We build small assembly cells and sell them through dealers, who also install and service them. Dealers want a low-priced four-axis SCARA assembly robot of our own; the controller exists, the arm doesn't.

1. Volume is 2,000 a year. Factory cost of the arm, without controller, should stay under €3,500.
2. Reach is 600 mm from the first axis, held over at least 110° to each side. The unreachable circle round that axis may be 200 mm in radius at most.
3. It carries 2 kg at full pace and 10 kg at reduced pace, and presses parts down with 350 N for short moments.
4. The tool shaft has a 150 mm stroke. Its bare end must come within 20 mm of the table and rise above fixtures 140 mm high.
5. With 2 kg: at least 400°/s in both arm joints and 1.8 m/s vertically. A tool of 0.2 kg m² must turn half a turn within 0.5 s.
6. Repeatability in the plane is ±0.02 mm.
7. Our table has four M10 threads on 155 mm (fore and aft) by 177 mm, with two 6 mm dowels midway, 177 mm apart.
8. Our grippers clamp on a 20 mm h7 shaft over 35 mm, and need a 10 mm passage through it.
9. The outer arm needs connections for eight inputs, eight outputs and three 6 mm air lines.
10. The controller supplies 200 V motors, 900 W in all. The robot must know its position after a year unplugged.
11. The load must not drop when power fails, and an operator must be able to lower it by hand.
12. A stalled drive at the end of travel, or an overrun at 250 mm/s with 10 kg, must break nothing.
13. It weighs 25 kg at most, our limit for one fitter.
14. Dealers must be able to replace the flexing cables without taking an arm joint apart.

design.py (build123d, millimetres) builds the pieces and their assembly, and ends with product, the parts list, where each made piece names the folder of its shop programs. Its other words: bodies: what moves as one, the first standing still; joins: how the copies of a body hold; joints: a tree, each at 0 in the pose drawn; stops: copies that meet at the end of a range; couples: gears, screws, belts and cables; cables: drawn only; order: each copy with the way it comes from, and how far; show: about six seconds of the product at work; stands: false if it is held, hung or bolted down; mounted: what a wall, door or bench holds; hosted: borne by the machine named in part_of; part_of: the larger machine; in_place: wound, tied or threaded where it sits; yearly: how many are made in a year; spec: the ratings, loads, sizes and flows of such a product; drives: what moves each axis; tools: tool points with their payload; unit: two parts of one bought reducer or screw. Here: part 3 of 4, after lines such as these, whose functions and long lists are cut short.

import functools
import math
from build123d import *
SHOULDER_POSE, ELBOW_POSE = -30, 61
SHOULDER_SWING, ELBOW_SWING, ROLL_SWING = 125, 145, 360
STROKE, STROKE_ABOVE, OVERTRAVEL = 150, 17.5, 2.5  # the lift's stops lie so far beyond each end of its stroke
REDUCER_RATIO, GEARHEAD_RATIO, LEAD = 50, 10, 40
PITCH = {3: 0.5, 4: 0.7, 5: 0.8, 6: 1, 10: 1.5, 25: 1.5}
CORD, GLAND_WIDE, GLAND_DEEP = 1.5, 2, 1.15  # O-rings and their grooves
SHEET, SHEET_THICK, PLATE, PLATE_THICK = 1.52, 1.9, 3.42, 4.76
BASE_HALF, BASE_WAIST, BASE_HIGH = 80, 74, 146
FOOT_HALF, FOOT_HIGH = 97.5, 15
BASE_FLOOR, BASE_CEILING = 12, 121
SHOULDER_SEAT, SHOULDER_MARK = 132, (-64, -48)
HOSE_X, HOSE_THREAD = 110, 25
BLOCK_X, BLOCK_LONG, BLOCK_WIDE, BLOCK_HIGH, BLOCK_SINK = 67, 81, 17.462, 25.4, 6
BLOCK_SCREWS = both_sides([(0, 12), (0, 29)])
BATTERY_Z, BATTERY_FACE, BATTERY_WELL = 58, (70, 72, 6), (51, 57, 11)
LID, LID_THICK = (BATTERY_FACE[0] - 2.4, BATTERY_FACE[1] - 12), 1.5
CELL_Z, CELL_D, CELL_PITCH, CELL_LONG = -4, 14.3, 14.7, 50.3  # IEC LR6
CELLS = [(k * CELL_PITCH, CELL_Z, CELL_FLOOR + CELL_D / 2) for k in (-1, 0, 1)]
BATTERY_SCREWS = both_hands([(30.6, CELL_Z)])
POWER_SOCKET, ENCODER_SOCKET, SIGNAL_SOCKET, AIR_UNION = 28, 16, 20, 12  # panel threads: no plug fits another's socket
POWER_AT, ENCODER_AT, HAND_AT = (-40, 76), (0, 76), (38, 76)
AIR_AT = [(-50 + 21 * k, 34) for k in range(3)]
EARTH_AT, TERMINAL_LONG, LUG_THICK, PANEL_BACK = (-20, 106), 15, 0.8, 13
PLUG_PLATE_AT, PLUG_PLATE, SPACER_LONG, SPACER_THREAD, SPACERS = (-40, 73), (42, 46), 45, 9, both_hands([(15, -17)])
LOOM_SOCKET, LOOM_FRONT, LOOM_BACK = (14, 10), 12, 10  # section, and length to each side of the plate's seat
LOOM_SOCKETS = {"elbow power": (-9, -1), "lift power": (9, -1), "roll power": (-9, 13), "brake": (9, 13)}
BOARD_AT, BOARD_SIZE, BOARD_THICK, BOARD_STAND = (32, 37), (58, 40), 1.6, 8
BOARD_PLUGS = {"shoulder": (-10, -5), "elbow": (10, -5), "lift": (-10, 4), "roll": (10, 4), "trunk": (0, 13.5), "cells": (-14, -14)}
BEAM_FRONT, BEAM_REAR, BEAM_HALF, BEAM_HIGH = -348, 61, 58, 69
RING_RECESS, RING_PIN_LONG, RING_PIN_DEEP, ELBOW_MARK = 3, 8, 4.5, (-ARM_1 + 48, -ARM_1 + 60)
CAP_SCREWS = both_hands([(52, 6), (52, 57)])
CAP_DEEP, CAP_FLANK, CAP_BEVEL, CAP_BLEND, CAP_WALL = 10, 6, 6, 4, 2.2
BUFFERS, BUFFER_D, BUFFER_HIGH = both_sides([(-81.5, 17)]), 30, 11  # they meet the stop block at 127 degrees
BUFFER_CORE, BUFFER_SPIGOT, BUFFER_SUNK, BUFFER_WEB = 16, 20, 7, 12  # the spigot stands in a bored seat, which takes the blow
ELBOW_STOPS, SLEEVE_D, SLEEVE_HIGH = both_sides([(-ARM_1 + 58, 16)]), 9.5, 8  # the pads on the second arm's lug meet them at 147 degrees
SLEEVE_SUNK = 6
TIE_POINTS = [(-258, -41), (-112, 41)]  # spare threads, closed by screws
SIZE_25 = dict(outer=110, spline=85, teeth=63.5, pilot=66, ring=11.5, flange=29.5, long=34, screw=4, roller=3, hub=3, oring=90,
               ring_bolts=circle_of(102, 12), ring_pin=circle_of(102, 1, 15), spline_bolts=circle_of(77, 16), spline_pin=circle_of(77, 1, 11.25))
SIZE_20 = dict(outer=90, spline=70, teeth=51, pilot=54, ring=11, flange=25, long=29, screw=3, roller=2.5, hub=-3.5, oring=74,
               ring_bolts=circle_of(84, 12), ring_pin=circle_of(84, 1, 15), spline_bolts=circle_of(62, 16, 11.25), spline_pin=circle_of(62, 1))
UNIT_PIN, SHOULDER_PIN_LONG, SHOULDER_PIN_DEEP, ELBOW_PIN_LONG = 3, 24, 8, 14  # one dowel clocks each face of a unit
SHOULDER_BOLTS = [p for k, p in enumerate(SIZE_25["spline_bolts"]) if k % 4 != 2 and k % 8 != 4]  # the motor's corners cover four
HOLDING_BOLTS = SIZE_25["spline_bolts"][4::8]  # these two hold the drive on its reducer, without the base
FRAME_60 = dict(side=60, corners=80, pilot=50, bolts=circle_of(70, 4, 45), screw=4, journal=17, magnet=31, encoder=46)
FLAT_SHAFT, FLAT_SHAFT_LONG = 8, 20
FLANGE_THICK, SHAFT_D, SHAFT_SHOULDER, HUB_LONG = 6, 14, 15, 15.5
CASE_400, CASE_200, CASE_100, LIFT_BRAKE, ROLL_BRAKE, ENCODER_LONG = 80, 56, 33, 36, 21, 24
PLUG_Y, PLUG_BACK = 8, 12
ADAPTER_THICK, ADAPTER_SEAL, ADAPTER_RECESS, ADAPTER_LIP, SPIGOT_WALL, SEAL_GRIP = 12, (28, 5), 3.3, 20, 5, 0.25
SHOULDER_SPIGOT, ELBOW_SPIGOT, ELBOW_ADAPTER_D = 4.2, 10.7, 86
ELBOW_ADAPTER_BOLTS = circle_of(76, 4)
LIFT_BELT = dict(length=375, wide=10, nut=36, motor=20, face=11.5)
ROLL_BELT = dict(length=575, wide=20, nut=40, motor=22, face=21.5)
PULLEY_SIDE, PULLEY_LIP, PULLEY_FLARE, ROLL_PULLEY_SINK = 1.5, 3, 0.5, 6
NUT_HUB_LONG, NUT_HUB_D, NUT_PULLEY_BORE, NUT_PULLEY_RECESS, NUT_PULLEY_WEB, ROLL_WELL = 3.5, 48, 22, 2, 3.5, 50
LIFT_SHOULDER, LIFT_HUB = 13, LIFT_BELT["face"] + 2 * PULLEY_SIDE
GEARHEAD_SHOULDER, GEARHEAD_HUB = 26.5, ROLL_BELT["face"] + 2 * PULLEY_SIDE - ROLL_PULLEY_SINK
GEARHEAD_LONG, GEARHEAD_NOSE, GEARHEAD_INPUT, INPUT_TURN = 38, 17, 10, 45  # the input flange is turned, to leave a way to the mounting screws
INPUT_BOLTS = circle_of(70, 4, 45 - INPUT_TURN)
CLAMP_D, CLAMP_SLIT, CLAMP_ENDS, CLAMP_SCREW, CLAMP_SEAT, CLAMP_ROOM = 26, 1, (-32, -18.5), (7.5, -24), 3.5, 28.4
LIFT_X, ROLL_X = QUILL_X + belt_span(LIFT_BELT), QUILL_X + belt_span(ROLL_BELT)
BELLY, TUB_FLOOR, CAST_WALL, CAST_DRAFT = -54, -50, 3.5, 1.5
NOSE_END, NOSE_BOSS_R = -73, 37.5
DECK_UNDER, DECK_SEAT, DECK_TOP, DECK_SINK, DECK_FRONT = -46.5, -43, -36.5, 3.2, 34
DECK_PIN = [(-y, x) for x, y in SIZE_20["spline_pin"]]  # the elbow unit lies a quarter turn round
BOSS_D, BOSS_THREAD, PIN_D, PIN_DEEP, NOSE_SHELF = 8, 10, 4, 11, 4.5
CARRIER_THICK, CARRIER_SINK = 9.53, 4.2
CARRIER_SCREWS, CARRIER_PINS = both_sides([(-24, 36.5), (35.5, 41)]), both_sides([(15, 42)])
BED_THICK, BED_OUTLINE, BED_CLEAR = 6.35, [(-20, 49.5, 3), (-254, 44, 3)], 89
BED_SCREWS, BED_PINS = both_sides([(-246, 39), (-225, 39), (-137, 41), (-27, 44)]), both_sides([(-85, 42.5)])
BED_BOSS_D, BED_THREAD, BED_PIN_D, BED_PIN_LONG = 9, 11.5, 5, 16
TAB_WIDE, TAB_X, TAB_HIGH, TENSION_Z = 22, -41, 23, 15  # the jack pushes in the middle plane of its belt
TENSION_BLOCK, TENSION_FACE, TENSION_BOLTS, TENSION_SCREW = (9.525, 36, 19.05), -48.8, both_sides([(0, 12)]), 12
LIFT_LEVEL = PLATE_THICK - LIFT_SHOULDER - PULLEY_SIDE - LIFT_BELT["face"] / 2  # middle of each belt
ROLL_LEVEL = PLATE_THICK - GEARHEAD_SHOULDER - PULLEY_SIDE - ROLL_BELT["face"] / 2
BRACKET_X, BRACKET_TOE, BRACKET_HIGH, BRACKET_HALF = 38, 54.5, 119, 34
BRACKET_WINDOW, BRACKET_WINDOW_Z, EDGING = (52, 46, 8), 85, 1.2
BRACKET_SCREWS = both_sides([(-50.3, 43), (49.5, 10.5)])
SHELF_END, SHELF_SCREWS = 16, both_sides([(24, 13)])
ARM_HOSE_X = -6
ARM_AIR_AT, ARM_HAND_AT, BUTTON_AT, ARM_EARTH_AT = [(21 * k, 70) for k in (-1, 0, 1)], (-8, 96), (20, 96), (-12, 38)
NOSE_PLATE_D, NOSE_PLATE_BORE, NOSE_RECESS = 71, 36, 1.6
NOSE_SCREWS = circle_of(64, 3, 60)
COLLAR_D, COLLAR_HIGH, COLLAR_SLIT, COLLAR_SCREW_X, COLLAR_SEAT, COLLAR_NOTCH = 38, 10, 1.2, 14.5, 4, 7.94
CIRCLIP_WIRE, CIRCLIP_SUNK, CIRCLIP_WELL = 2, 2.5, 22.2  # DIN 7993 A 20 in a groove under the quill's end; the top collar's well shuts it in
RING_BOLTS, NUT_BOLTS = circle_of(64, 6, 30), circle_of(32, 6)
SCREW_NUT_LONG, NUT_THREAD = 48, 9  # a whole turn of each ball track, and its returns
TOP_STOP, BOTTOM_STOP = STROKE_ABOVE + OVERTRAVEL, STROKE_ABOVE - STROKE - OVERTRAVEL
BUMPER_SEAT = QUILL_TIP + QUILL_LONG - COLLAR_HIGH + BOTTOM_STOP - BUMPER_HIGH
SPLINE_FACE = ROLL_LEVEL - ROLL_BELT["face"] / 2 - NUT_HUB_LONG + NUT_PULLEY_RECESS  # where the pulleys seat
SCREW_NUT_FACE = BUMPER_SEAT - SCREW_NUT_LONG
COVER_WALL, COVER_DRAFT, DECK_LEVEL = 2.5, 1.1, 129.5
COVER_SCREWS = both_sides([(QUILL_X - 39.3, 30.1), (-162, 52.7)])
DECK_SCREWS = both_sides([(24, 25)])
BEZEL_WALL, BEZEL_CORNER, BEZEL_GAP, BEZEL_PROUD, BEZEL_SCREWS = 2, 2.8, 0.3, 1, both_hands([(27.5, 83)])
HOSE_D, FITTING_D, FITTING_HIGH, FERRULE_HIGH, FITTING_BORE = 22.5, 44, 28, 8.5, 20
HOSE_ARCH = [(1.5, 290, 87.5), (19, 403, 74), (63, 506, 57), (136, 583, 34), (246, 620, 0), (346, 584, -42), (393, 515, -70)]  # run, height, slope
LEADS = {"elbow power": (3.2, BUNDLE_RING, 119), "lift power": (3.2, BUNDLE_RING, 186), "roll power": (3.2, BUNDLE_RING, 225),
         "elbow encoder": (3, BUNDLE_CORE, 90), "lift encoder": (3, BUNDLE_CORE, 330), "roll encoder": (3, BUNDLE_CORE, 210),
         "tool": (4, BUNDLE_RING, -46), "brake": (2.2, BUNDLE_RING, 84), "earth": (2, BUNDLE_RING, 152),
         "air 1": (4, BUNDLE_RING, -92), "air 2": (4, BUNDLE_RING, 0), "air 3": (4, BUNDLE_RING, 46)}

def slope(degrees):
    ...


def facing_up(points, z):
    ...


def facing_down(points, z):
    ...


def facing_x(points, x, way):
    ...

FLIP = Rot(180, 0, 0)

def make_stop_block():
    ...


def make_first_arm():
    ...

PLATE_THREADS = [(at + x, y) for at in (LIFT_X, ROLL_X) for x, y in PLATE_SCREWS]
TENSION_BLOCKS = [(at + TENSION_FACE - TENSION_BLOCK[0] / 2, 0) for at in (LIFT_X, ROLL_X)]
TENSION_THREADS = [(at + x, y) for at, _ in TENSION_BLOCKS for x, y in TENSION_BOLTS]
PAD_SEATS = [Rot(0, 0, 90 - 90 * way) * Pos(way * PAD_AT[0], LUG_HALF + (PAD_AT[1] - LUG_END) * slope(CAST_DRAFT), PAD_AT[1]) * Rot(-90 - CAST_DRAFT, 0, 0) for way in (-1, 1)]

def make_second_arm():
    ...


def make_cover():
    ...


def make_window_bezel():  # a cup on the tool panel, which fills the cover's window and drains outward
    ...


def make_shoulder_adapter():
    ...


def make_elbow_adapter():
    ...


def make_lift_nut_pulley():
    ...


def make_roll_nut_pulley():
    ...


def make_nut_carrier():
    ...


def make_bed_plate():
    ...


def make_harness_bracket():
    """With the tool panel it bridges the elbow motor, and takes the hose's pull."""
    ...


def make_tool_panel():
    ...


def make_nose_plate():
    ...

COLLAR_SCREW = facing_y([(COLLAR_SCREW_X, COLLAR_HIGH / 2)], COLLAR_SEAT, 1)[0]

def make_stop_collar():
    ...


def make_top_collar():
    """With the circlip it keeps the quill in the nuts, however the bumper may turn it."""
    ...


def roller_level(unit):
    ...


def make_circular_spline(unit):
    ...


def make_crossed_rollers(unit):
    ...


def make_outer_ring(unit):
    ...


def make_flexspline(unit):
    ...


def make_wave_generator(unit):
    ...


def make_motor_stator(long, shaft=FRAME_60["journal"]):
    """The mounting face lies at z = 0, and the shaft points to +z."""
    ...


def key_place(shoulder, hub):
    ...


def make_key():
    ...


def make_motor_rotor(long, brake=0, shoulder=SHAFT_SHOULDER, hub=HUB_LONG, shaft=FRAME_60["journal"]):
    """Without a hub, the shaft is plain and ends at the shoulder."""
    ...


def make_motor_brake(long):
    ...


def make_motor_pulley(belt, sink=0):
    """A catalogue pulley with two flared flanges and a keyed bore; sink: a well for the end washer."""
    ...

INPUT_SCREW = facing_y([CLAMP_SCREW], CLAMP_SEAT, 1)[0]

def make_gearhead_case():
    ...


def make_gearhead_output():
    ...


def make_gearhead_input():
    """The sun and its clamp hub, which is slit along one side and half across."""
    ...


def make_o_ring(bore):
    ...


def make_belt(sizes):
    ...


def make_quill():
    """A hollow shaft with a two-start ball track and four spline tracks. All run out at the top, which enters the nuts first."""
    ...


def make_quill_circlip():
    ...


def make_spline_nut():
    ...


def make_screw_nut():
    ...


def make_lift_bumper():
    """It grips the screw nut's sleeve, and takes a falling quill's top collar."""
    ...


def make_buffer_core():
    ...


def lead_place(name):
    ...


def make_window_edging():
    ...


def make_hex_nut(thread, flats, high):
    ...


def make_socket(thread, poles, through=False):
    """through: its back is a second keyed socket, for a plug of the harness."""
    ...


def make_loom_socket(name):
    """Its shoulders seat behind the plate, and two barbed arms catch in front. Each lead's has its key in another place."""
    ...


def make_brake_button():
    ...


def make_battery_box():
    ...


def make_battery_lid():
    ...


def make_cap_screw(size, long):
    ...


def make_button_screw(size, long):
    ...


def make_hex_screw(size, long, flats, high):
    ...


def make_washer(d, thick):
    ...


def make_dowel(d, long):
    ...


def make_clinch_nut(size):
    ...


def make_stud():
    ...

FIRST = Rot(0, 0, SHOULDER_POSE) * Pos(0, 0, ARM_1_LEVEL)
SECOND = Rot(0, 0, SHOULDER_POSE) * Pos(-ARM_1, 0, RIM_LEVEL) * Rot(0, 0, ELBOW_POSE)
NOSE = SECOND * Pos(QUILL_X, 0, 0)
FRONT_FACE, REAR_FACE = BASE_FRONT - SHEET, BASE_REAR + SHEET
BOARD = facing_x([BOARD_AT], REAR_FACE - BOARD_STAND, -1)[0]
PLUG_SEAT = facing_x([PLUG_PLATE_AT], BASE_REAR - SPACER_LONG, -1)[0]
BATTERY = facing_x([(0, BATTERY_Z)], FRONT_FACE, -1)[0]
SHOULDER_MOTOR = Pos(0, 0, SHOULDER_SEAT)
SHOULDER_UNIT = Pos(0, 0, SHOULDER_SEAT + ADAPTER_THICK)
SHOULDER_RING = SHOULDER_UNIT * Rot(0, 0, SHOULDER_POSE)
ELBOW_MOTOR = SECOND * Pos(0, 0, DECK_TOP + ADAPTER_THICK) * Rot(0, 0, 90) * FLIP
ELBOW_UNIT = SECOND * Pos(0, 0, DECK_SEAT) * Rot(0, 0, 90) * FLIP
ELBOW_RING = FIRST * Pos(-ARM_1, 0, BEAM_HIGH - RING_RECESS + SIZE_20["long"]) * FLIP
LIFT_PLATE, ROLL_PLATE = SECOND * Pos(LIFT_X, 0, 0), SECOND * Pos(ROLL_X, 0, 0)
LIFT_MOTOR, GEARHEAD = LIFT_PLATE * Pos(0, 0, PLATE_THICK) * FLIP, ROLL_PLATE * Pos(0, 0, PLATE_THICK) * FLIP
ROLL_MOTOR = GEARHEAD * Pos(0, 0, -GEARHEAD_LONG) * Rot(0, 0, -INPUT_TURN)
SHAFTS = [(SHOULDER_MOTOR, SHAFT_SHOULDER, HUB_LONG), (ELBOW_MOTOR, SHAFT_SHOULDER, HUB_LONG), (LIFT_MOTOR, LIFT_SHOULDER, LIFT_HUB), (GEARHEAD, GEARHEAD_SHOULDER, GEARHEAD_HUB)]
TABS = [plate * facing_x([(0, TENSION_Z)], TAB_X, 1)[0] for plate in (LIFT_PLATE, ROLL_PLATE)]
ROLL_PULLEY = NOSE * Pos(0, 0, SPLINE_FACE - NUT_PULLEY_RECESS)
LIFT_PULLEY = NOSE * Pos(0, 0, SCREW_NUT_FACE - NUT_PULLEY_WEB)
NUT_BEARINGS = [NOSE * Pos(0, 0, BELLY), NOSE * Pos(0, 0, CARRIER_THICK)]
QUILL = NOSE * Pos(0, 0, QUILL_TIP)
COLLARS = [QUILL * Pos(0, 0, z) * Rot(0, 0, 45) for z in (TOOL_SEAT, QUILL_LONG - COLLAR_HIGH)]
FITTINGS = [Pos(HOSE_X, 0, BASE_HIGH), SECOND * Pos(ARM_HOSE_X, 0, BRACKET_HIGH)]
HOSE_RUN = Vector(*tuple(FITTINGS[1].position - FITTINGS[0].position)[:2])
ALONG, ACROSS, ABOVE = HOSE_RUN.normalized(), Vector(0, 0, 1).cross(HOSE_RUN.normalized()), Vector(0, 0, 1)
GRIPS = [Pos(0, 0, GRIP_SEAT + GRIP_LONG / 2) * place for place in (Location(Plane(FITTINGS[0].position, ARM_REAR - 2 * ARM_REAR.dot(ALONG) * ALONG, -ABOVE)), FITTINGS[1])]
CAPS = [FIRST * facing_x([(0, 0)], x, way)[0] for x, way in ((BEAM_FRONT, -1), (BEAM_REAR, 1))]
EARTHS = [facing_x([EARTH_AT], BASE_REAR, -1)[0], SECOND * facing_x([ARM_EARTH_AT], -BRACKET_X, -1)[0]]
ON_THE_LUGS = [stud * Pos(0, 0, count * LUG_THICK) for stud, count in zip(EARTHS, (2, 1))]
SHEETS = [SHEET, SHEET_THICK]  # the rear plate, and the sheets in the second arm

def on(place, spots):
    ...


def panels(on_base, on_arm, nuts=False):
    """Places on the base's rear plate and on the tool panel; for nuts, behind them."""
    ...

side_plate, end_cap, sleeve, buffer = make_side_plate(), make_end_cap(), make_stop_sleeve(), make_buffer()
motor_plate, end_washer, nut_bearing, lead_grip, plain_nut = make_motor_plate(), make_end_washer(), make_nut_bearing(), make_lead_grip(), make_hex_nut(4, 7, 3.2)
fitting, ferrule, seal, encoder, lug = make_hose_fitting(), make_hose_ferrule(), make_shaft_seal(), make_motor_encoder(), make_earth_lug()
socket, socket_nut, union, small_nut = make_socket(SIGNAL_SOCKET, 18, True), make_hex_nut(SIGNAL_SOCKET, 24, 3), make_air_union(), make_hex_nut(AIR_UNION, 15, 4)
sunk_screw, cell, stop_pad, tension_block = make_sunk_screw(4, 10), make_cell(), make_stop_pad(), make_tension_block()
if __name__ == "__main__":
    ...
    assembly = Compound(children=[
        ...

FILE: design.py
        PLUG_SEAT * Pos(*LOOM_SOCKETS["brake"]) * make_loom_socket("brake"),  # Brake socket-1
        panels([ENCODER_AT], [])[0] * make_socket(ENCODER_SOCKET, 12),  # Encoder socket-1
        panels([ENCODER_AT], [], True)[0] * make_hex_nut(ENCODER_SOCKET, 20, 3),  # Encoder socket nut-1
        *[p * socket for p in panels([HAND_AT], [ARM_HAND_AT])],  # Signal socket
        *[p * socket_nut for p in panels([HAND_AT], [ARM_HAND_AT], True)],  # Signal socket nut
        *[p * union for p in panels(AIR_AT, ARM_AIR_AT)],  # Air union
        *[p * small_nut for p in panels(AIR_AT, ARM_AIR_AT, True)],  # Air union nut
        panels([], [BUTTON_AT])[0] * make_brake_button(),  # Brake button-1
        panels([], [BUTTON_AT], True)[0] * small_nut,  # Brake button nut-1
        *[p * Pos(0, 0, -t) * make_stud() for p, t in zip(EARTHS, SHEETS)],  # Earth stud
        *[p * lug for p in (EARTHS[0] * Rot(0, 0, -90), EARTHS[1], EARTHS[0] * Pos(0, 0, LUG_THICK) * Rot(0, 0, 90))],  # Earth lug
        *[p * make_washer(8, 0.5) for p in ON_THE_LUGS],  # Earth washer
        *[p * Pos(0, 0, 0.5) * plain_nut for p in ON_THE_LUGS],  # Earth nut
        BATTERY * make_battery_box(),  # Battery box-1
        BATTERY * Pos(0, CELL_Z, BATTERY_FACE[2] - LID_THICK) * make_battery_lid(),  # Battery lid-1
        *[BATTERY * Pos(x, y + way * CELL_LONG / 2, z) * Rot(90 * way, 0, 0) * cell for (x, y, z), way in zip(CELLS, (1, -1, 1))],  # Cell
        *[p * make_clinch_nut(3) for p in on(BATTERY, facing_down(BATTERY_SCREWS, -SHEET))],  # Battery nut
        *[p * make_button_screw(3, 6) for p in on(BATTERY, facing_up(BATTERY_SCREWS, 2))],  # Battery screw
        Pos(BLOCK_X, 0, BASE_HIGH) * make_stop_block(),  # Stop block-1
        *[Pos(BLOCK_X, 0, BASE_HIGH) * p * make_cap_screw(5, 30) for p in facing_up(BLOCK_SCREWS, BLOCK_HIGH - BLOCK_SINK)],  # Block screw
        *[p * fitting for p in FITTINGS],  # Hose fitting
        *[p * ferrule for p in FITTINGS],  # Hose ferrule
        *[p * lead_grip for p in GRIPS],  # Lead grip
        FITTINGS[1] * Pos(0, 0, -SHEET_THICK) * FLIP * make_hex_nut(HOSE_THREAD, 32, 6),  # Hose locknut-1
        SHOULDER_MOTOR * make_shoulder_adapter(),  # Shoulder adapter-1
        SHOULDER_MOTOR * make_motor_stator(CASE_400),  # Shoulder stator-1
        SHOULDER_MOTOR * make_motor_rotor(CASE_400),  # Shoulder rotor-1
        SHOULDER_MOTOR * Pos(0, 0, -CASE_400) * encoder,  # Shoulder encoder-1
        SHOULDER_UNIT * Pos(0, 0, SHOULDER_SPIGOT - 1.4 - GLAND_WIDE / 2) * make_o_ring(SIZE_25["pilot"] - 3),  # Shoulder input O-ring-1
        SHOULDER_UNIT * make_wave_generator(SIZE_25),  # Shoulder wave generator-1
        SHOULDER_UNIT * make_circular_spline(SIZE_25),  # Shoulder circular spline-1
        SHOULDER_UNIT * make_crossed_rollers(SIZE_25),  # Shoulder crossed rollers-1
        SHOULDER_RING * make_outer_ring(SIZE_25),  # Shoulder ring-1
        SHOULDER_RING * make_flexspline(SIZE_25),  # Shoulder flexspline-1
        SHOULDER_RING * Pos(0, 0, SIZE_25["long"] + GLAND_DEEP / 2) * make_o_ring(SIZE_25["oring"]),  # Shoulder output O-ring-1
        *[p * make_cap_screw(4, 30) for p in facing_down(SHOULDER_BOLTS, BASE_CEILING)],  # Shoulder spline screw
        *[p * make_cap_screw(4, 20) for p in facing_down(HOLDING_BOLTS, SHOULDER_SEAT)],  # Holding screw

        SHOULDER_MOTOR * Pos(*SIZE_25["spline_pin"][0], -SHOULDER_PIN_DEEP) * make_dowel(UNIT_PIN, SHOULDER_PIN_LONG),  # Shoulder pin-1
        *[p * make_cap_screw(4, 30) for p in on(SHOULDER_RING, facing_down(SIZE_25["ring_bolts"], SIZE_25["ring"]))],  # Shoulder ring screw
        FIRST * make_first_arm(),  # First arm-1
        *[p * make_dowel(UNIT_PIN, RING_PIN_LONG) for ring, unit in ((SHOULDER_RING, SIZE_25), (ELBOW_RING, SIZE_20)) for p in on(ring, facing_down(unit["ring_pin"], unit["long"] + RING_PIN_DEEP))],  # Ring pin
        *[p * end_cap for p in CAPS],  # End cap
        *[p * make_cap_screw(3, 10) for cap in CAPS for p in on(cap, facing_up(CAP_SCREWS, CAP_WALL))],  # Cap screw
        *[p * buffer for p in on(FIRST, facing_down(BUFFERS, 0))],  # Buffer
        *[p * make_buffer_core() for p in on(FIRST, facing_down(BUFFERS, 0))],  # Buffer core
        *[p * make_cap_screw(6, 20) for p in on(FIRST, facing_down(BUFFERS, BUFFER_SUNK - BUFFER_WEB))],  # Buffer screw
        *[p * sleeve for p in on(FIRST, facing_up(ELBOW_STOPS, BEAM_HIGH - SLEEVE_SUNK))],  # Stop sleeve
        *[p * make_cap_screw(5, 25) for p in on(FIRST, facing_up(ELBOW_STOPS, BEAM_HIGH + SLEEVE_HIGH))],  # Stop screw
        *[p * make_button_screw(5, 6) for p in on(FIRST, facing_up(TIE_POINTS, BEAM_HIGH))],  # Tie screw
        ELBOW_RING * Pos(0, 0, SIZE_20["long"] + GLAND_DEEP / 2) * make_o_ring(SIZE_20["oring"]),  # Elbow output O-ring-1
        ELBOW_RING * make_flexspline(SIZE_20),  # Elbow flexspline-1
        ELBOW_RING * make_outer_ring(SIZE_20),  # Elbow ring-1
        *[p * make_cap_screw(3, 25) for p in on(ELBOW_RING, facing_down(SIZE_20["ring_bolts"], SIZE_20["ring"]))],  # Elbow ring screw
        ELBOW_UNIT * make_crossed_rollers(SIZE_20),  # Elbow crossed rollers-1
        ELBOW_UNIT * make_circular_spline(SIZE_20),  # Elbow circular spline-1
        ELBOW_UNIT * make_wave_generator(SIZE_20),  # Elbow wave generator-1
        SECOND * make_second_arm(),  # Second arm-1
        *[p * stop_pad for p in on(SECOND, PAD_SEATS)],  # Stop pad
        SECOND * Pos(0, 0, -BED_THICK) * make_bed_plate(),  # Bed plate-1
        *[p * make_dowel(BED_PIN_D, BED_PIN_LONG) for p in on(SECOND, facing_up(BED_PINS, -BED_THICK - PIN_DEEP))],  # Bed pin
        *[p * make_cap_screw(5, 16) for p in on(SECOND, facing_up(BED_SCREWS, 0))],  # Bed screw
        SECOND * Pos(*DECK_PIN[0], (DECK_TOP + DECK_SEAT - ELBOW_PIN_LONG) / 2) * make_dowel(UNIT_PIN, ELBOW_PIN_LONG),  # Elbow pin-1
        *[p * make_cap_screw(3, 10) for p in on(SECOND, facing_up(SIZE_20["spline_bolts"], DECK_TOP - DECK_SINK))],  # Elbow spline screw
        ELBOW_MOTOR * make_elbow_adapter(),  # Elbow adapter-1
        ELBOW_MOTOR * Pos(0, 0, ADAPTER_THICK + ELBOW_SPIGOT - 1.4 - GLAND_WIDE / 2) * make_o_ring(SIZE_20["pilot"] - 3),  # Elbow input O-ring-1
        *[p * make_cap_screw(4, 20) for p in on(ELBOW_MOTOR, facing_down(ELBOW_ADAPTER_BOLTS, 0))],  # Adapter screw
        ELBOW_MOTOR * make_motor_stator(CASE_200),  # Elbow stator-1
        ELBOW_MOTOR * make_motor_rotor(CASE_200),  # Elbow rotor-1
        ELBOW_MOTOR * Pos(0, 0, -CASE_200) * encoder,  # Elbow encoder-1
        *[p * Pos(0, 0, ADAPTER_THICK - ADAPTER_SEAL[1]) * seal for p in (SHOULDER_MOTOR, ELBOW_MOTOR)],  # Shaft seal
        *[p * make_cap_screw(4, 12) for motor in (SHOULDER_MOTOR, ELBOW_MOTOR) for p in on(motor, facing_down(FRAME_60["bolts"], -FLANGE_THICK))],  # Motor screw
        *[p * make_cap_screw(4, 10) for motor in (LIFT_MOTOR, GEARHEAD) for p in on(motor, facing_down(FRAME_60["bolts"], -FLANGE_THICK))],  # Flange screw
        *[motor * key_place(shoulder, hub) * make_key() for motor, shoulder, hub in SHAFTS],  # Key
        *[motor * Pos(0, 0, shoulder + hub) * end_washer for motor, shoulder, hub in SHAFTS],  # End washer
        *[motor * Pos(0, 0, shoulder + hub + PLATE) * make_button_screw(4, 10) for motor, shoulder, hub in SHAFTS],  # Shaft screw
        LIFT_MOTOR * Pos(0, 0, LIFT_SHOULDER) * make_motor_pulley(LIFT_BELT),  # Lift motor pulley-1
        GEARHEAD * Pos(0, 0, GEARHEAD_SHOULDER) * make_motor_pulley(ROLL_BELT, ROLL_PULLEY_SINK),  # Roll motor pulley-1
        *[p * motor_plate for p in (LIFT_PLATE, ROLL_PLATE)],  # Motor plate
        *[p * make_washer(9, 0.8) for p in on(SECOND, facing_up(PLATE_THREADS, PLATE_THICK))],  # Plate washer
        *[p * make_cap_screw(4, 12) for p in on(SECOND, facing_up(PLATE_THREADS, PLATE_THICK + 0.8))],  # Plate screw
        *[p * tension_block for p in on(SECOND, facing_up(TENSION_BLOCKS, 0))],  # Tension block
        *[p * make_cap_screw(5, 25) for p in on(SECOND, facing_up(TENSION_THREADS, TENSION_BLOCK[2]))],  # Tension block screw
        *[p * Pos(0, 0, TENSION_FACE + TENSION_SCREW - TAB_X) * make_hex_screw(4, TENSION_SCREW, 7, 2.8) for p in TABS],  # Tension screw
        *[p * make_hex_nut(4, 7, 2) for p in TABS],  # Tension nut
        LIFT_MOTOR * make_motor_stator(CASE_200),  # Lift stator-1
        LIFT_MOTOR * make_motor_rotor(CASE_200, LIFT_BRAKE, LIFT_SHOULDER, LIFT_HUB),  # Lift rotor-1
        LIFT_MOTOR * Pos(0, 0, -CASE_200) * make_motor_brake(LIFT_BRAKE),  # Lift brake-1
        LIFT_MOTOR * Pos(0, 0, -CASE_200 - LIFT_BRAKE) * encoder,  # Lift encoder-1
        NOSE * Pos(0, 0, LIFT_LEVEL) * make_belt(LIFT_BELT),  # Lift belt-1
        GEARHEAD * make_gearhead_case(),  # Gearhead case-1
        GEARHEAD * make_gearhead_output(),  # Gearhead output-1
        GEARHEAD * make_gearhead_input(),  # Gearhead input-1
        GEARHEAD * INPUT_SCREW * make_cap_screw(4, 10),  # Input screw-1
        ROLL_MOTOR * make_motor_stator(CASE_100, FLAT_SHAFT),  # Roll stator-1
        ROLL_MOTOR * make_motor_rotor(CASE_100, ROLL_BRAKE, FLAT_SHAFT_LONG, 0, FLAT_SHAFT),  # Roll rotor-1
        ROLL_MOTOR * Pos(0, 0, -CASE_100) * make_motor_brake(ROLL_BRAKE),  # Roll brake-1
        ROLL_MOTOR * Pos(0, 0, -CASE_100 - ROLL_BRAKE) * Rot(0, 0, INPUT_TURN) * encoder,  # Roll encoder-1
        *[p * make_cap_screw(4, 12) for p in on(ROLL_MOTOR, facing_down(FRAME_60["bolts"], -FLANGE_THICK))],  # Roll motor screw
        NOSE * Pos(0, 0, ROLL_LEVEL) * make_belt(ROLL_BELT),  # Roll belt-1
        *[p * nut_bearing for p in NUT_BEARINGS],  # Nut bearing
        *[p * make_button_screw(4, 16) for ring in NUT_BEARINGS for p in on(ring, facing_up(RING_BOLTS, FLANGE_THICK))],  # Bearing screw
        NUT_BEARINGS[0] * make_spline_nut(),  # Spline nut-1
        NUT_BEARINGS[1] * make_screw_nut(),  # Screw nut-1
        NOSE * Pos(0, 0, BUMPER_SEAT) * make_lift_bumper(),  # Lift bumper-1
        ROLL_PULLEY * make_roll_nut_pulley(),  # Roll nut pulley-1
        LIFT_PULLEY * make_lift_nut_pulley(),  # Lift nut pulley-1
        *[p * make_button_screw(4, 10) for p in on(NOSE, facing_up(NUT_BOLTS, SPLINE_FACE + NUT_PULLEY_WEB)) + on(LIFT_PULLEY, facing_down(NUT_BOLTS, 0))],  # Pulley screw
        NOSE * make_nut_carrier(),  # Nut carrier-1
        *[p * make_dowel(PIN_D, 16) for p in on(NOSE, facing_up(CARRIER_PINS, -PIN_DEEP))],  # Carrier pin
        *[p * make_cap_screw(4, 12) for p in on(NOSE, facing_up(CARRIER_SCREWS, CARRIER_THICK - CARRIER_SINK))],  # Carrier screw
        NOSE * Pos(0, 0, NOSE_END + NOSE_RECESS - SHEET) * make_nose_plate(),  # Nose plate-1
        *[p * make_cap_screw(3, 8) for p in on(NOSE, facing_down(NOSE_SCREWS, NOSE_END + NOSE_RECESS - SHEET))],  # Nose screw
        QUILL * make_quill(),  # Quill-1
        COLLARS[0] * make_stop_collar(),  # Stop collar-1
        COLLARS[1] * make_top_collar(),  # Top collar-1
        *[p * COLLAR_SCREW * make_cap_screw(4, 12) for p in COLLARS],  # Collar screw
        COLLARS[1] * Pos(0, 0, COLLAR_HIGH - CIRCLIP_SUNK) * make_quill_circlip(),  # Quill circlip-1
        SECOND * make_harness_bracket(),  # Harness bracket-1
        SECOND * facing_x([(0, BRACKET_WINDOW_Z)], SHEET_THICK / 2 - BRACKET_X, 1)[0] * make_window_edging(),  # Window edging-1
        *[p * make_cap_screw(4, 10) for p in on(SECOND, facing_up(BRACKET_SCREWS, SHEET_THICK))],  # Bracket screw
        SECOND * make_tool_panel(),  # Tool panel-1
        *[p * make_clinch_nut(4) for p in on(SECOND, facing_down(SHELF_SCREWS, BRACKET_HIGH - 2 * SHEET_THICK))],  # Shelf nut
        *[p * make_button_screw(4, 6) for p in on(SECOND, facing_up(SHELF_SCREWS, BRACKET_HIGH))],  # Shelf screw
        *[p * make_clinch_nut(3) for p in on(SECOND, facing_down(DECK_SCREWS, BRACKET_HIGH - 2 * SHEET_THICK))],  # Deck nut
        SECOND * make_cover(),  # Cover-1
        *[p * make_cap_screw(3, 8) for p in on(SECOND, facing_up(COVER_SCREWS, COVER_WALL) + facing_up(DECK_SCREWS, BRACKET_HIGH + COVER_WALL))],  # Cover screw
        SECOND * make_window_bezel(),  # Window bezel-1
        *[p * make_clinch_nut(3) for p in panels([], BEZEL_SCREWS, True)],  # Bezel nut
        *[p * Pos(0, 0, BEZEL_WALL) * make_button_screw(3, 6) for p in panels([], BEZEL_SCREWS)],  # Bezel screw
    ])


# ================================================================ harness; only the hose shows
def spot(place, *point):
    return (place * Pos(*point)).position


def heading(place, *way):
    return spot(place, *way) - place.position


def listed(vector):
    return [round(v, 3) for v in vector]


def laid(body, place, corners, d):
    """A cable's points along straight runs, bent round each corner at a little over three diameters."""
    points = [spot(place, *corner) for corner in corners]
    ways = [(b - a).normalized() for a, b in zip(points, points[1:])]
    out = [(points[0], ways[0])]
    for corner, a, b in zip(points[1:], ways, ways[1:]):
        lead = 3.2 * d * slope(a.get_angle(b) / 2)
        out += [(corner - a * lead, a), (corner + b * lead, b)]
    return [[body, listed(p), listed(w)] for p, w in out + [(points[-1], ways[-1])]]


FERRULE_TOP = FITTING_HIGH + FERRULE_HIGH
LOOP_TOP, RISER_FOOT, LOOP_FRONT = 103, 107, -5


def in_hose(out=0, aside=0):
    """The points from ferrule to ferrule, so far from the hose's middle line."""
    ends = [fitting.position.Z + FERRULE_TOP for fitting in FITTINGS]
    rows = [(0, ends[0], 90), *HOSE_ARCH, (HOSE_RUN.length, ends[1], -90)]
    bodies = ["base"] * 3 + ["first arm"] * (len(rows) - 4) + ["second arm"]
    points = []
    for body, (run, high, rise) in zip(bodies, rows):
        cos, sin = math.cos(math.radians(rise)), math.sin(math.radians(rise))
        points.append([body, listed(Vector(HOSE_X, 0, high - out * cos) + ALONG * (run + out * sin) + ACROSS * aside), listed(ALONG * cos + ABOVE * sin)])
    return points


def harness(name, finish, start, level, *corners):
    """A lead round the corners from its plug in the base, through the hose, down to a level in the second arm, and round the corners there."""
    d, (x, y) = LEADS[name][0], lead_place(name)
    shift = heading(SECOND, x, y, 0)
    out, aside = -shift.dot(ALONG), shift.dot(ACROSS)
    riser = Vector(HOSE_X, 0, 0) + ALONG * out + ACROSS * aside
    base = [*start, (riser.X, riser.Y, RISER_FOOT), (riser.X, riser.Y, BASE_HIGH)]
    arm = [(ARM_HOSE_X + x, y, BRACKET_HIGH + 10), (ARM_HOSE_X + x, y, level), *corners]
    return {"d": d, "finish": finish, "through": laid("base", Location(), base, d) + in_hose(out, aside) + laid("second arm", SECOND, arm, d)}


def looped(plug, x=HOSE_X - 40):
    """Forward from a plug as far as x, and up: the slack that lets the rear plate be drawn off."""
    return plug, (x, *plug[1:]), (x, plug[1], LOOP_TOP)


def to_shoulder(y, low, high, x, side):
    """Forward beside the shoulder's motor, up, and back to its plug: the slack that lets the rear plate be drawn off."""
    return (LOOP_FRONT, y, low), (LOOP_FRONT, y, high), (x, y, high), (x, side * PLUG_Y, SHOULDER_PLUG), (PLUG_X, side * PLUG_Y, SHOULDER_PLUG)


def lead(d, finish, body, place, *corners):
    return {"d": d, "finish": finish, "through": laid(body, place, corners, d)}


def behind(at, y=0, z=0):
    return REAR_FACE - PANEL_BACK, at[0] + y, at[1] + z


def board_plug(name):
    return tuple(spot(BOARD, *BOARD_PLUGS[name], BOARD_THICK))


def loom_plug(name):
    return looped(tuple(spot(PLUG_SEAT, *LOOM_SOCKETS[name], LOOM_FRONT)), 58 + LOOM_SOCKETS[name][1] / 2)


def pigtail(name, finish):
    """From the power socket to one of the harness's sockets."""
    end = tuple(spot(PLUG_SEAT, *LOOM_SOCKETS[name], -LOOM_BACK))
    return lead(LEADS[name][0], finish, "base", Location(), behind(POWER_AT, (end[1] - POWER_AT[0]) / 2, (end[2] - POWER_AT[1]) / 2), end)


PANEL_X, PLUG_X = BRACKET_X - PANEL_BACK, FRAME_60["side"] / 2
SHOULDER_PLUG = SHOULDER_SEAT - CASE_400 - PLUG_BACK
ELBOW_PLUG = DECK_TOP + ADAPTER_THICK + CASE_200 + PLUG_BACK
LIFT_PLUG = PLATE_THICK + CASE_200 + LIFT_BRAKE + PLUG_BACK
ROLL_PLUG = PLATE_THICK + GEARHEAD_LONG + CASE_100 + ROLL_BRAKE + PLUG_BACK
LIFT_BRAKE_PLUG = (LIFT_X + PLUG_X + 4, 0, PLATE_THICK + CASE_200 + LIFT_BRAKE / 2)
ROLL_BRAKE_PLUG = tuple(spot(SECOND.inverse() * ROLL_MOTOR, PLUG_X + 2, 0, -CASE_100 - ROLL_BRAKE / 2 - 5))
POWER, SIGNAL, BRAKE, AIR, EARTH = "#d06010 plastic", "#208040 plastic", "red plastic", "#60a0e0 plastic", "#90b020 plastic"


def at_button(y):
    return (PANEL_X, BUTTON_AT[0] + y, BUTTON_AT[1]), (10, BUTTON_AT[0] + y, BUTTON_AT[1])


def to_elbow(side):
    return 82, (side * PLUG_Y, 47, 73), (side * PLUG_Y, 47, ELBOW_PLUG), (side * PLUG_Y, PLUG_X, ELBOW_PLUG)


def to_lift(side):
    return 78, (-42, side * 19, 73), (-60, side * 37, 73), (-112, side * 37, 95), (-140, side * PLUG_Y, LIFT_PLUG), (LIFT_X + PLUG_X, side * PLUG_Y, LIFT_PLUG)


def to_roll(side):
    return 98, (-42, side * PLUG_Y, 98), (-53, side * PLUG_Y, ROLL_PLUG), (ROLL_X + PLUG_X, side * PLUG_Y, ROLL_PLUG)


def to_union(y, z):
    return (z, (PANEL_X, y, z)) if not y else (z + 19, (8, y, z), (PANEL_X, y, z))


# ================================================================ the product
def copies(name, first, last=None):
    """Copies 1 to first of a piece, or first to last."""
    return [f"{name}-{k}" for k in (range(first, last + 1) if last else range(1, first + 1))]


def one(*names):
    return [name if name[-1].isdigit() else name + "-1" for name in names]


def put(names, way=None, travel=40):
    step = {"put": one(names) if isinstance(names, str) and names[0] != "@" else [names] if isinstance(names, str) else names}
    return step | ({"from": listed(way), "travel": travel} if way else {})


def group(name, *steps):
    return {"group": name, "steps": list(steps)}


def made(name, material, finish):
    return {name: {"folder": name.lower().replace(" ", "_"), "material": material, "finish": finish}}


def bought(name, finish, material, grams, threads=None):
    return {"bought": name, "finish": finish, "material": material, "grams": grams} | ({"threads": threads} if threads else {})


def female(size, places, start, end, pitch=None):
    return [{"male": False, "d": size, "pitch": pitch or PITCH[size], "from": [x, y, start], "to": [x, y, end]} for x, y in places]


def male(size, pitch, long):
    return [{"male": True, "d": size, "pitch": pitch, "from": [0, 0, 0], "to": [0, 0, -long]}]


def shaft_thread(hub_end):
    return female(4, [(0, 0)], hub_end - 0.5, hub_end - 11.5)


def servo(axis, name, grams, hub_end=None):
    """grams: of stator, rotor and encoder, and of the brake if it has one."""
    return {f"{axis} stator": bought(name, "black paint", "steel", grams[0]),
            f"{axis} rotor": bought(name, "steel", "steel", grams[1], shaft_thread(hub_end) if hub_end else None),
            f"{axis} encoder": bought(name, "black plastic", "PBT-GF30", grams[2])} | {f"{axis} brake": bought(name, "#55585c paint", "steel", brake) for brake in grams[3:]}


def reducer(axis, name, unit, grams):
    return {f"{axis} circular spline": bought(name, "blackened steel", "steel", grams[0], female(unit["screw"], unit["spline_bolts"], 0, 9.5)),
            f"{axis} crossed rollers": bought(name, "steel", "bearing steel 100Cr6", grams[1]),
            f"{axis} ring": bought(name, "blackened steel", "steel", grams[2]),
            f"{axis} flexspline": bought(name, "steel", "steel", grams[3]),
            f"{axis} wave generator": bought(name, "steel", "steel", grams[4])}


def panel_unit(name, title, finish, material, thread, grams, nut):
    return {name: bought(title, finish, material, grams, male(thread, 1, PANEL_BACK)), f"{name} nut": bought(title, "nickel", "brass", thread / 4, female(thread, [(0, 0)], 0, nut, 1))}


def belt_drive(axis, belt, grams):
    return {f"{axis} belt": bought(f"toothed belt HTD {belt['length']}-5M-{belt['wide']}, high-torque grade", "black rubber", "rubber CR", grams[0]),
            f"{axis} motor pulley": bought(f"flanged timing pulley HTD 5M, {belt['motor']} teeth, for belt width {belt['wide']}, bore 14 H7 with keyway", "anodised aluminium", "aluminium", grams[1])}


def hinge(name, carrier, body, place, swing=None):
    return {"name": name, "type": "hinge", "on": carrier, "moves": body, "at": listed(place.position), "axis": [0, 0, 1]} | ({"range": swing} if swing else {})


def keyed(k, hub, motor, way):
    """Key, hub, washer and screw go on shaft k."""
    return [put(f"Key-{k}", heading(motor, 1, 0, 0), 8), put(hub, way, 30), put(f"End washer-{k}", way, 15), put(f"Shaft screw-{k}", way, 20)]


def motor_of(axis):
    return one(f"{axis} stator", f"{axis} rotor", f"{axis} encoder")


def reducer_of(axis):
    return one(f"{axis} circular spline", f"{axis} crossed rollers", f"{axis} ring", f"{axis} flexspline")


SERVO_60 = "60 mm frame, 6000 rpm, keyed shaft stepped 17 to 14, 17-bit multi-turn encoder"
LIFT_SERVO = f"AC servo motor 200 W 200 V 1.6 A, {SERVO_60}, 24 V spring-applied brake 1.27 N m"
ROLL_SERVO = "flat AC servo motor 100 W 200 V 1.1 A, 60 mm frame, 6000 rpm, 8 mm shaft, 17-bit multi-turn encoder, 24 V spring-applied brake 0.39 N m"
HAT_UNIT = "50:1, hat type with crossed-roller bearing, Oldham hub and dowel holes"
GEARHEAD_NAME = "planetary gearbox 10:1, low backlash, 60 mm flanges, clamp hub for an 8 mm shaft, keyed shaft stepped 17 to 14, for 900 N radial load"
QUILL_SET = "ball screw and spline set, 20 mm hollow shaft with machined ends, lead 40, with two rotary nuts, 48 and 56 long"
HOSE_FITTING = "swivel conduit fitting M25 for sheathed hose 22.5 x 18, with a 12-hole strain-relief insert"
BUFFER_NAME = "stop buffer 30x11, urethane 7 thick bonded on a steel core with a 20 mm spigot, counterbored for M6"
HARNESS_SOCKETS = [f"{name.capitalize()} socket" for name in LOOM_SOCKETS]
BATTERY_BOX = "panel battery box for 3 AA cells, with contacts, lid and lead"
STANDARD = {
    "ISO10642 M4x10": ["Side screw"], "ISO7380 M3x6": ["Battery screw", "Bezel screw"], "ISO7380 M4x6": ["Shelf screw"], "ISO7380 M4x8": ["Spacer screw"],
    "ISO7380 M4x10": ["End screw", "Shaft screw", "Pulley screw"], "ISO7380 M4x16": ["Bearing screw"], "ISO7380 M5x6": ["Tie screw"], "ISO4017 M4x12": ["Tension screw"],
    "ISO4762 M3x6": ["Board screw"], "ISO4762 M3x8": ["Nose screw", "Cover screw"], "ISO4762 M3x10": ["Cap screw", "Elbow spline screw"],
    "ISO4762 M3x25": ["Elbow ring screw"], "ISO4762 M4x10": ["Guard screw", "Bracket screw", "Flange screw", "Input screw"],
    "ISO4762 M4x12": ["Motor screw", "Roll motor screw", "Plate screw", "Carrier screw", "Collar screw"],
    "ISO4762 M4x20": ["Adapter screw", "Holding screw"], "ISO4762 M4x30": ["Shoulder spline screw", "Shoulder ring screw"],
    "ISO4762 M5x16": ["Bed screw"], "ISO4762 M5x25": ["Stop screw", "Tension block screw"], "ISO4762 M5x30": ["Block screw"], "ISO4762 M6x20": ["Buffer screw"],
    "ISO7089 M4": ["Plate washer"], "ISO4032 M4": ["Earth nut"], "ISO4035 M4": ["Tension nut"],
    "ISO2338 3x8": ["Ring pin"], "ISO2338 3x14": ["Elbow pin"], "ISO2338 3x24": ["Shoulder pin"], "ISO2338 4x16": ["Carrier pin"], "ISO2338 5x16": ["Bed pin"],
    "CLINCH M3": ["Battery nut", "Deck nut", "Bezel nut"], "CLINCH M4": ["Shelf nut"], "STANDOFF M3x8": ["Standoff"], "STUD M4x10": ["Earth stud"], "CELL AA": ["Cell"],
    "ORING 90x1.5": ["Shoulder output O-ring"], "ORING 63x1.5": ["Shoulder input O-ring"], "ORING 74x1.5": ["Elbow output O-ring"], "ORING 51x1.5": ["Elbow input O-ring"],
}
# Screws that show are A2-70; those of the reducers, stops, bed plate and clamp hub are class 12.9, nickel-plated where they show.
BRIGHT = dict.fromkeys(["Side screw", "End screw", "Guard screw", "Spacer screw", "Tie screw", "Nose screw", "Cap screw", "Cover screw", "Bezel screw", "Collar screw"], "stainless steel")
BRIGHT |= dict.fromkeys(["Shoulder ring screw", "Stop screw"], "nickel")
TOP, BOTTOM, AHEAD, BEHIND = Vector(0, 0, 1), Vector(0, 0, -1), Vector(-1, 0, 0), Vector(1, 0, 0)

product = {
    "name": "Four-axis SCARA robot, 600 mm reach",
    "yearly": 2000,
    "pieces": {
        **made("Base", "aluminium 6063-T6", "anodised aluminium"),
        **made("Side plate", "aluminium 5052-H32", "#8c8d90 paint"),
        **made("Front plate", "steel DC01", "#9a9a9c paint"),
        **made("Rear plate", "steel DC01", "zinc steel"),
        **made("Plug guard", "steel DC01", "zinc steel"),
        **made("Plug plate", "steel DC01", "zinc steel"),
        **made("Stop block", "mild steel S235", "blackened steel"),
        **made("Encoder board", "FR4", "green plastic"),
        **made("Shoulder adapter", "aluminium 6061-T6", "#1b1c20 anodised aluminium"),
        **made("First arm", "aluminium 6063-T6", "anodised aluminium"),
        **made("End cap", "ABS", "#1a4fc0 plastic"),
        **made("Stop sleeve", "alloy steel 42CrMo4", "nickel"),
        **made("Second arm", "aluminium A380", "#10308c paint"),
        **made("Elbow adapter", "aluminium 6061-T6", "anodised aluminium"),
        **made("Bed plate", "aluminium 6061-T6", "aluminium"),
        **made("Motor plate", "mild steel S235", "zinc steel"),
        **made("Tension block", "mild steel S235", "zinc steel"),
        **made("Lift nut pulley", "aluminium 6061-T6", "anodised aluminium"),
        **made("Roll nut pulley", "aluminium 6061-T6", "anodised aluminium"),
        **made("End washer", "structural steel S355", "zinc steel"),
        **made("Nut carrier", "aluminium 6061-T6", "aluminium"),
        **made("Nose plate", "steel DC01", "zinc steel"),
        **made("Stop collar", "aluminium 6061-T6", "anodised aluminium"),
        **made("Top collar", "aluminium 6061-T6", "anodised aluminium"),
        **made("Harness bracket", "steel DC01", "zinc steel"),
        **made("Tool panel", "steel DC01", "zinc steel"),
        **made("Cover", "ABS", "#f2f2f0 plastic"),
        **made("Window bezel", "ABS", "#f2f2f0 plastic"),
        **servo("Shoulder", f"AC servo motor 400 W 200 V 2.6 A, {SERVO_60}", (950, 330, 70), SHAFT_SHOULDER + HUB_LONG),
        **servo("Elbow", f"AC servo motor 200 W 200 V 1.6 A, {SERVO_60}", (620, 230, 70), SHAFT_SHOULDER + HUB_LONG),
        **servo("Lift", LIFT_SERVO, (620, 240, 70, 450), LIFT_SHOULDER + LIFT_HUB),
        **servo("Roll", ROLL_SERVO, (400, 110, 70, 210)),
        **reducer("Shoulder", f"strain wave reducer size 25, 34 long, {HAT_UNIT}", SIZE_25, (500, 40, 500, 140, 190)),
        **reducer("Elbow", f"strain wave reducer size 20, 29 long, {HAT_UNIT}", SIZE_20, (320, 20, 280, 78, 115)),
        "Gearhead case": bought(GEARHEAD_NAME, "aluminium", "steel", 410, female(4, INPUT_BOLTS, -GEARHEAD_LONG, GEARHEAD_INPUT - GEARHEAD_LONG)),
        "Gearhead output": bought(GEARHEAD_NAME, "steel", "steel", 145, shaft_thread(GEARHEAD_SHOULDER + GEARHEAD_HUB)),
        "Gearhead input": bought(GEARHEAD_NAME, "steel", "steel", 60,
                                 [{"male": False, "d": 4, "pitch": PITCH[4], "from": listed(spot(INPUT_SCREW, 0, 0, -CLAMP_SEAT - CLAMP_SLIT / 2)), "to": listed(spot(INPUT_SCREW, 0, 0, -CLAMP_D / 2))}]),
        "Quill": bought(QUILL_SET, "steel", "hardened shaft steel", 560),
        "Quill circlip": bought("round wire circlip DIN 7993 A 20", "steel", "spring steel", 1.5),
        "Spline nut": bought(QUILL_SET, "steel", "bearing steel 100Cr6", 375, female(4, NUT_BOLTS, SPLINE_FACE - BELLY, SPLINE_FACE - BELLY - NUT_THREAD)),
        "Screw nut": bought(QUILL_SET, "steel", "bearing steel 100Cr6", 400, female(4, NUT_BOLTS, SCREW_NUT_FACE - CARRIER_THICK, SCREW_NUT_FACE - CARRIER_THICK + NUT_THREAD)),
        "Nut bearing": bought(QUILL_SET, "steel", "bearing steel 100Cr6", 225),
        "Lift bumper": bought("urethane bumper ring 40x30x8, 90 Shore A", "#9a8f52 plastic", "TPU", 5),
        **belt_drive("Lift", LIFT_BELT, (14, 24)),
        **belt_drive("Roll", ROLL_BELT, (42, 46)),
        "Key": bought("parallel key DIN 6885 A 5x5x12", "steel", "steel C45", 2),
        "Shaft seal": bought("shaft seal 17x28x5 NBR", "black rubber", "rubber NBR", 4),
        "Stop pad": bought("push-in urethane stop pad 12x10x6 with a 4 mm stem, 90 Shore A", "#9a8f52 plastic", "TPU", 1),
        "Buffer": bought(BUFFER_NAME, "#9a8f52 plastic", "TPU", 7),
        "Buffer core": bought(BUFFER_NAME, "zinc steel", "steel", 27),
        "Hose fitting": bought(HOSE_FITTING, "#2a7fdc plastic", "PA6", 35, male(HOSE_THREAD, PITCH[HOSE_THREAD], 10)),
        "Hose ferrule": bought(HOSE_FITTING, "black plastic", "PA6", 3),
        "Lead grip": bought(HOSE_FITTING, "black rubber", "rubber NBR", 5),
        "Window edging": bought("rubber edge strip for 1.9 mm sheet, 180 long", "black rubber", "rubber EPDM", 2),
        "Hose locknut": bought("locknut M25x1.5", "nickel", "brass", 18, female(HOSE_THREAD, [(0, 0)], 0, 6)),

        **panel_unit("Power socket", "keyed round panel socket M28, 18 poles, 250 V 13 A", "nickel", "zinc", POWER_SOCKET, 55, 3),
        **panel_unit("Encoder socket", "keyed round panel socket M16, 12 poles, 60 V 3 A", "nickel", "zinc", ENCODER_SOCKET, 16, 3),
        **panel_unit("Signal socket", "keyed round panel feed-through socket M20, 18 poles, 60 V 3 A", "nickel", "zinc", SIGNAL_SOCKET, 25, 3),
        **{name: bought(f"snap-in panel socket, 4 poles, 250 V 9 A, key coding {code}", "white plastic", "PA6", 2) for name, code in zip(HARNESS_SOCKETS, "ABCD")},
        "Spacer": bought("hexagon spacer M4 x 45, tapped at both ends", "nickel", "brass", 14, female(4, [(0, 0)], 0, SPACER_THREAD) + female(4, [(0, 0)], SPACER_LONG, SPACER_LONG - SPACER_THREAD)),
        **panel_unit("Air union", "push-in bulkhead union M12, tube 6 to 4", "nickel", "brass", AIR_UNION, 14, 4),
        **panel_unit("Brake button", "push button M12, momentary, 24 V 2 A, with a plug-in back", "black plastic", "PA6", AIR_UNION, 8, 4),
        "Earth lug": bought("crimp ring terminal M4", "tin", "copper", 1),
        "Earth washer": bought("serrated lock washer DIN 6798 A M4", "zinc steel", "spring steel", 0.2),
        "Battery box": bought(BATTERY_BOX, "#26283a plastic", "ABS", 22),
        "Battery lid": bought(BATTERY_BOX, "#26283a plastic", "ABS", 6),
        **{name: {"bought": size} | ({"finish": BRIGHT[name]} if name in BRIGHT else {}) for size, names in STANDARD.items() for name in names},
        "Floor bolt": bought("socket head mounting screw M10, length to suit the table", "stainless steel", "stainless steel 304", 22, male(10, PITCH[10], FOOT_HIGH)) | {"hosted": True},
    },
    "bodies": {
        "base": one("Base"),
        "shoulder rotor": one("Shoulder rotor", "Shoulder wave generator", "Key-1", "End washer-1", "Shaft screw-1"),
        "first arm": [*one("First arm", "Shoulder ring", "Shoulder flexspline", "Shoulder output O-ring", "Elbow ring", "Elbow flexspline", "Elbow output O-ring"),
                      *copies("Shoulder ring screw", 12), *copies("Elbow ring screw", 12), *copies("End cap", 2), *copies("Cap screw", 8), *copies("Buffer", 2), *copies("Buffer core", 2),
                      *copies("Buffer screw", 2), *copies("Stop sleeve", 2), *copies("Stop screw", 2), *copies("Tie screw", 2), *copies("Ring pin", 2)],
        "second arm": [*one("Second arm", "Elbow circular spline", "Elbow crossed rollers", "Elbow adapter", "Elbow input O-ring", "Elbow pin", "Elbow stator", "Elbow encoder", "Shaft seal-2",
                            "Lift stator", "Lift brake", "Lift encoder", "Lift belt", "Roll belt", "Gearhead case", "Roll stator", "Roll brake", "Roll encoder", "Nut carrier", "Nose plate",
                            "Bed plate", "Window bezel", "Harness bracket", "Tool panel", "Cover", "Hose fitting-2", "Hose ferrule-2", "Lead grip-2", "Hose locknut", "Signal socket-2",
                            "Signal socket nut-2", "Brake button", "Brake button nut", "Window edging", "Earth stud-2", "Earth lug-2", "Earth washer-2", "Earth nut-2"),
                       *copies("Elbow spline screw", 16), *copies("Adapter screw", 4), *copies("Motor screw", 5, 8), *copies("Flange screw", 8), *copies("Motor plate", 2), *copies("Plate washer", 8),
                       *copies("Stop pad", 2), *copies("Bed pin", 2), *copies("Bed screw", len(BED_SCREWS)), *copies("Tension block", 2), *copies("Tension block screw", 4),
                       *copies("Plate screw", 8), *copies("Tension screw", 2), *copies("Tension nut", 2), *copies("Roll motor screw", 4), *copies("Nut bearing", 2),
                       *copies("Bearing screw", 12), *copies("Carrier pin", 2), *copies("Carrier screw", 4), *copies("Nose screw", 3), *copies("Bracket screw", 4),
                       *copies("Shelf nut", 2), *copies("Shelf screw", 2), *copies("Deck nut", 2), *copies("Cover screw", 6), *copies("Bezel nut", 2), *copies("Bezel screw", 2),
                       *copies("Air union", 4, 6), *copies("Air union nut", 4, 6)],
        "elbow rotor": one("Elbow rotor", "Elbow wave generator", "Key-2", "End washer-2", "Shaft screw-2"),
        "lift rotor": one("Lift rotor", "Lift motor pulley", "Key-3", "End washer-3", "Shaft screw-3"),
        "gearhead output": one("Gearhead output", "Roll motor pulley", "Key-4", "End washer-4", "Shaft screw-4"),
        "roll rotor": one("Roll rotor", "Gearhead input", "Input screw"),
        "spline nut": [*one("Spline nut", "Roll nut pulley"), *copies("Pulley screw", 6)],
        "screw nut": [*one("Screw nut", "Lift nut pulley", "Lift bumper"), *copies("Pulley screw", 7, 12)],
        "quill": [*one("Quill", "Stop collar", "Top collar", "Quill circlip"), *copies("Collar screw", 2)],
    },
    "joins": [
        # Stand-offs, studs and sheet nuts are self-clinching: the sheet flows into a groove that isn't drawn
        *[[name, "Rear plate-1", "press"] for name in [*copies("Standoff", 4), "Earth stud-1"]],
        *[[name, "Front plate-1", "press"] for name in copies("Battery nut", 2)],
        *[[name, "Tool panel-1", "press"] for name in copies("Deck nut", 2) + copies("Shelf nut", 2) + copies("Bezel nut", 2)],
        ["Earth stud-2", "Harness bracket-1", "press"],
        *[[name, "Second arm-1", "press"] for name in [*copies("Carrier pin", 2), *copies("Bed pin", 2), "Elbow pin-1", *copies("Stop pad", 2)]],
        *[[name, "First arm-1", "press"] for name in copies("Ring pin", 2)], ["Shoulder pin-1", "Base-1", "press"],
        ["Shaft seal-1", "Shoulder adapter-1", "press"], ["Shaft seal-2", "Elbow adapter-1", "press"],
        ["Stop collar-1", "Quill-1", "clamp"], ["Top collar-1", "Quill-1", "clamp"],
        ["Gearhead input-1", "Roll rotor-1", "clamp"], ["Lift bumper-1", "Screw nut-1", "press"],
        ["Battery lid-1", "Battery box-1", "snap"], *[[name, "Plug plate-1", "snap"] for name in one(*HARNESS_SOCKETS)],
    ],
    # The ranges are the controller's, and the stops lie beyond them; the roll has no stop.
    # The urethane of the shoulder's and the elbow's stops takes a stalled drive, and an overrun at teaching speed with 10 kg; from full speed the controller brakes before the limit.
    # The folded arm reaches behind the base, where the plugs and their guard stand. The controller bars the quill's axis
    # from a keep-out zone there, 200 wide and 120 out from the rear plate, at every height.
    "joints": [
        hinge("shoulder", "base", "first arm", SHOULDER_UNIT * Pos(0, 0, roller_level(SIZE_25)), [-SHOULDER_SWING - SHOULDER_POSE, SHOULDER_SWING - SHOULDER_POSE]),
        hinge("elbow", "first arm", "second arm", ELBOW_UNIT * Pos(0, 0, roller_level(SIZE_20)), [-ELBOW_SWING - ELBOW_POSE, ELBOW_SWING - ELBOW_POSE]),
        hinge("roll", "second arm", "spline nut", NUT_BEARINGS[0], [-ROLL_SWING, ROLL_SWING]),
        {"name": "lift", "type": "slide", "on": "spline nut", "moves": "quill", "at": listed(NUT_BEARINGS[0].position), "axis": [0, 0, 1], "range": [STROKE_ABOVE - STROKE, STROKE_ABOVE]},
        hinge("shoulder rotor", "base", "shoulder rotor", SHOULDER_MOTOR),
        hinge("elbow rotor", "second arm", "elbow rotor", ELBOW_MOTOR),
        hinge("screw nut", "second arm", "screw nut", NUT_BEARINGS[1]),
        hinge("lift rotor", "second arm", "lift rotor", LIFT_MOTOR),
        hinge("gearhead output", "second arm", "gearhead output", GEARHEAD),
        hinge("roll rotor", "second arm", "roll rotor", ROLL_MOTOR),
    ],
    "stops": [{"joint": "lift", "at": TOP_STOP, "between": ["Stop collar-1", "Spline nut-1"]},
              {"joint": "lift", "at": BOTTOM_STOP, "between": ["Top collar-1", "Lift bumper-1"]}],
    "couples": [
        {"follows": "shoulder rotor", "drive": "shoulder", "ratio": -REDUCER_RATIO, "between": ["Shoulder wave generator-1", "Shoulder flexspline-1"], "unit": True},
        {"follows": "elbow rotor", "drive": "elbow", "ratio": REDUCER_RATIO, "between": ["Elbow wave generator-1", "Elbow flexspline-1"], "unit": True},
        {"follows": "screw nut", "drive": "lift", "ratio": -360 / LEAD, "between": ["Screw nut-1", "Quill-1"], "unit": True},
        {"follows": "lift rotor", "drive": "screw nut", "between": ["Lift motor pulley-1", "Lift nut pulley-1"], "belt": "Lift belt-1"},
        {"follows": "gearhead output", "drive": "roll", "between": ["Roll motor pulley-1", "Roll nut pulley-1"], "belt": "Roll belt-1"},
        {"follows": "roll rotor", "drive": "gearhead output", "ratio": GEARHEAD_RATIO, "between": ["Gearhead input-1", "Gearhead output-1"], "unit": True},
    ],
    # Motors give 1.27, 0.64, 0.64 and 0.32 N m, and three times that at peak; a strain-wave unit passes 80%, belt with screw or gearhead 90%.
    # The reducers bear 127 and 73 N m again and again, and the amplifiers are limited to that.
    # The quill could wind down through either nut, so both are braked: 10 kg asks 0.37 N m of the lift's brake, and 0.04 of the roll's.
    "drives": [
        {"joint": "shoulder", "by": ["Shoulder stator-1", "Shoulder rotor-1"], "rated": 50, "peak": 127, "speed": 450},
        {"joint": "elbow", "by": ["Elbow stator-1", "Elbow rotor-1"], "rated": 25, "peak": 73, "speed": 450},
        {"joint": "lift", "by": ["Lift stator-1", "Lift rotor-1"], "rated": 160, "peak": 480, "speed": 2000, "brake": True, "with": "roll"},
        {"joint": "roll", "by": ["Roll stator-1", "Roll rotor-1"], "rated": 5.1, "peak": 15, "speed": 1700, "brake": True},
    ],
    "tools": [{"on": "Quill-1", "at": listed(QUILL.position), "payload_kg": 10}],
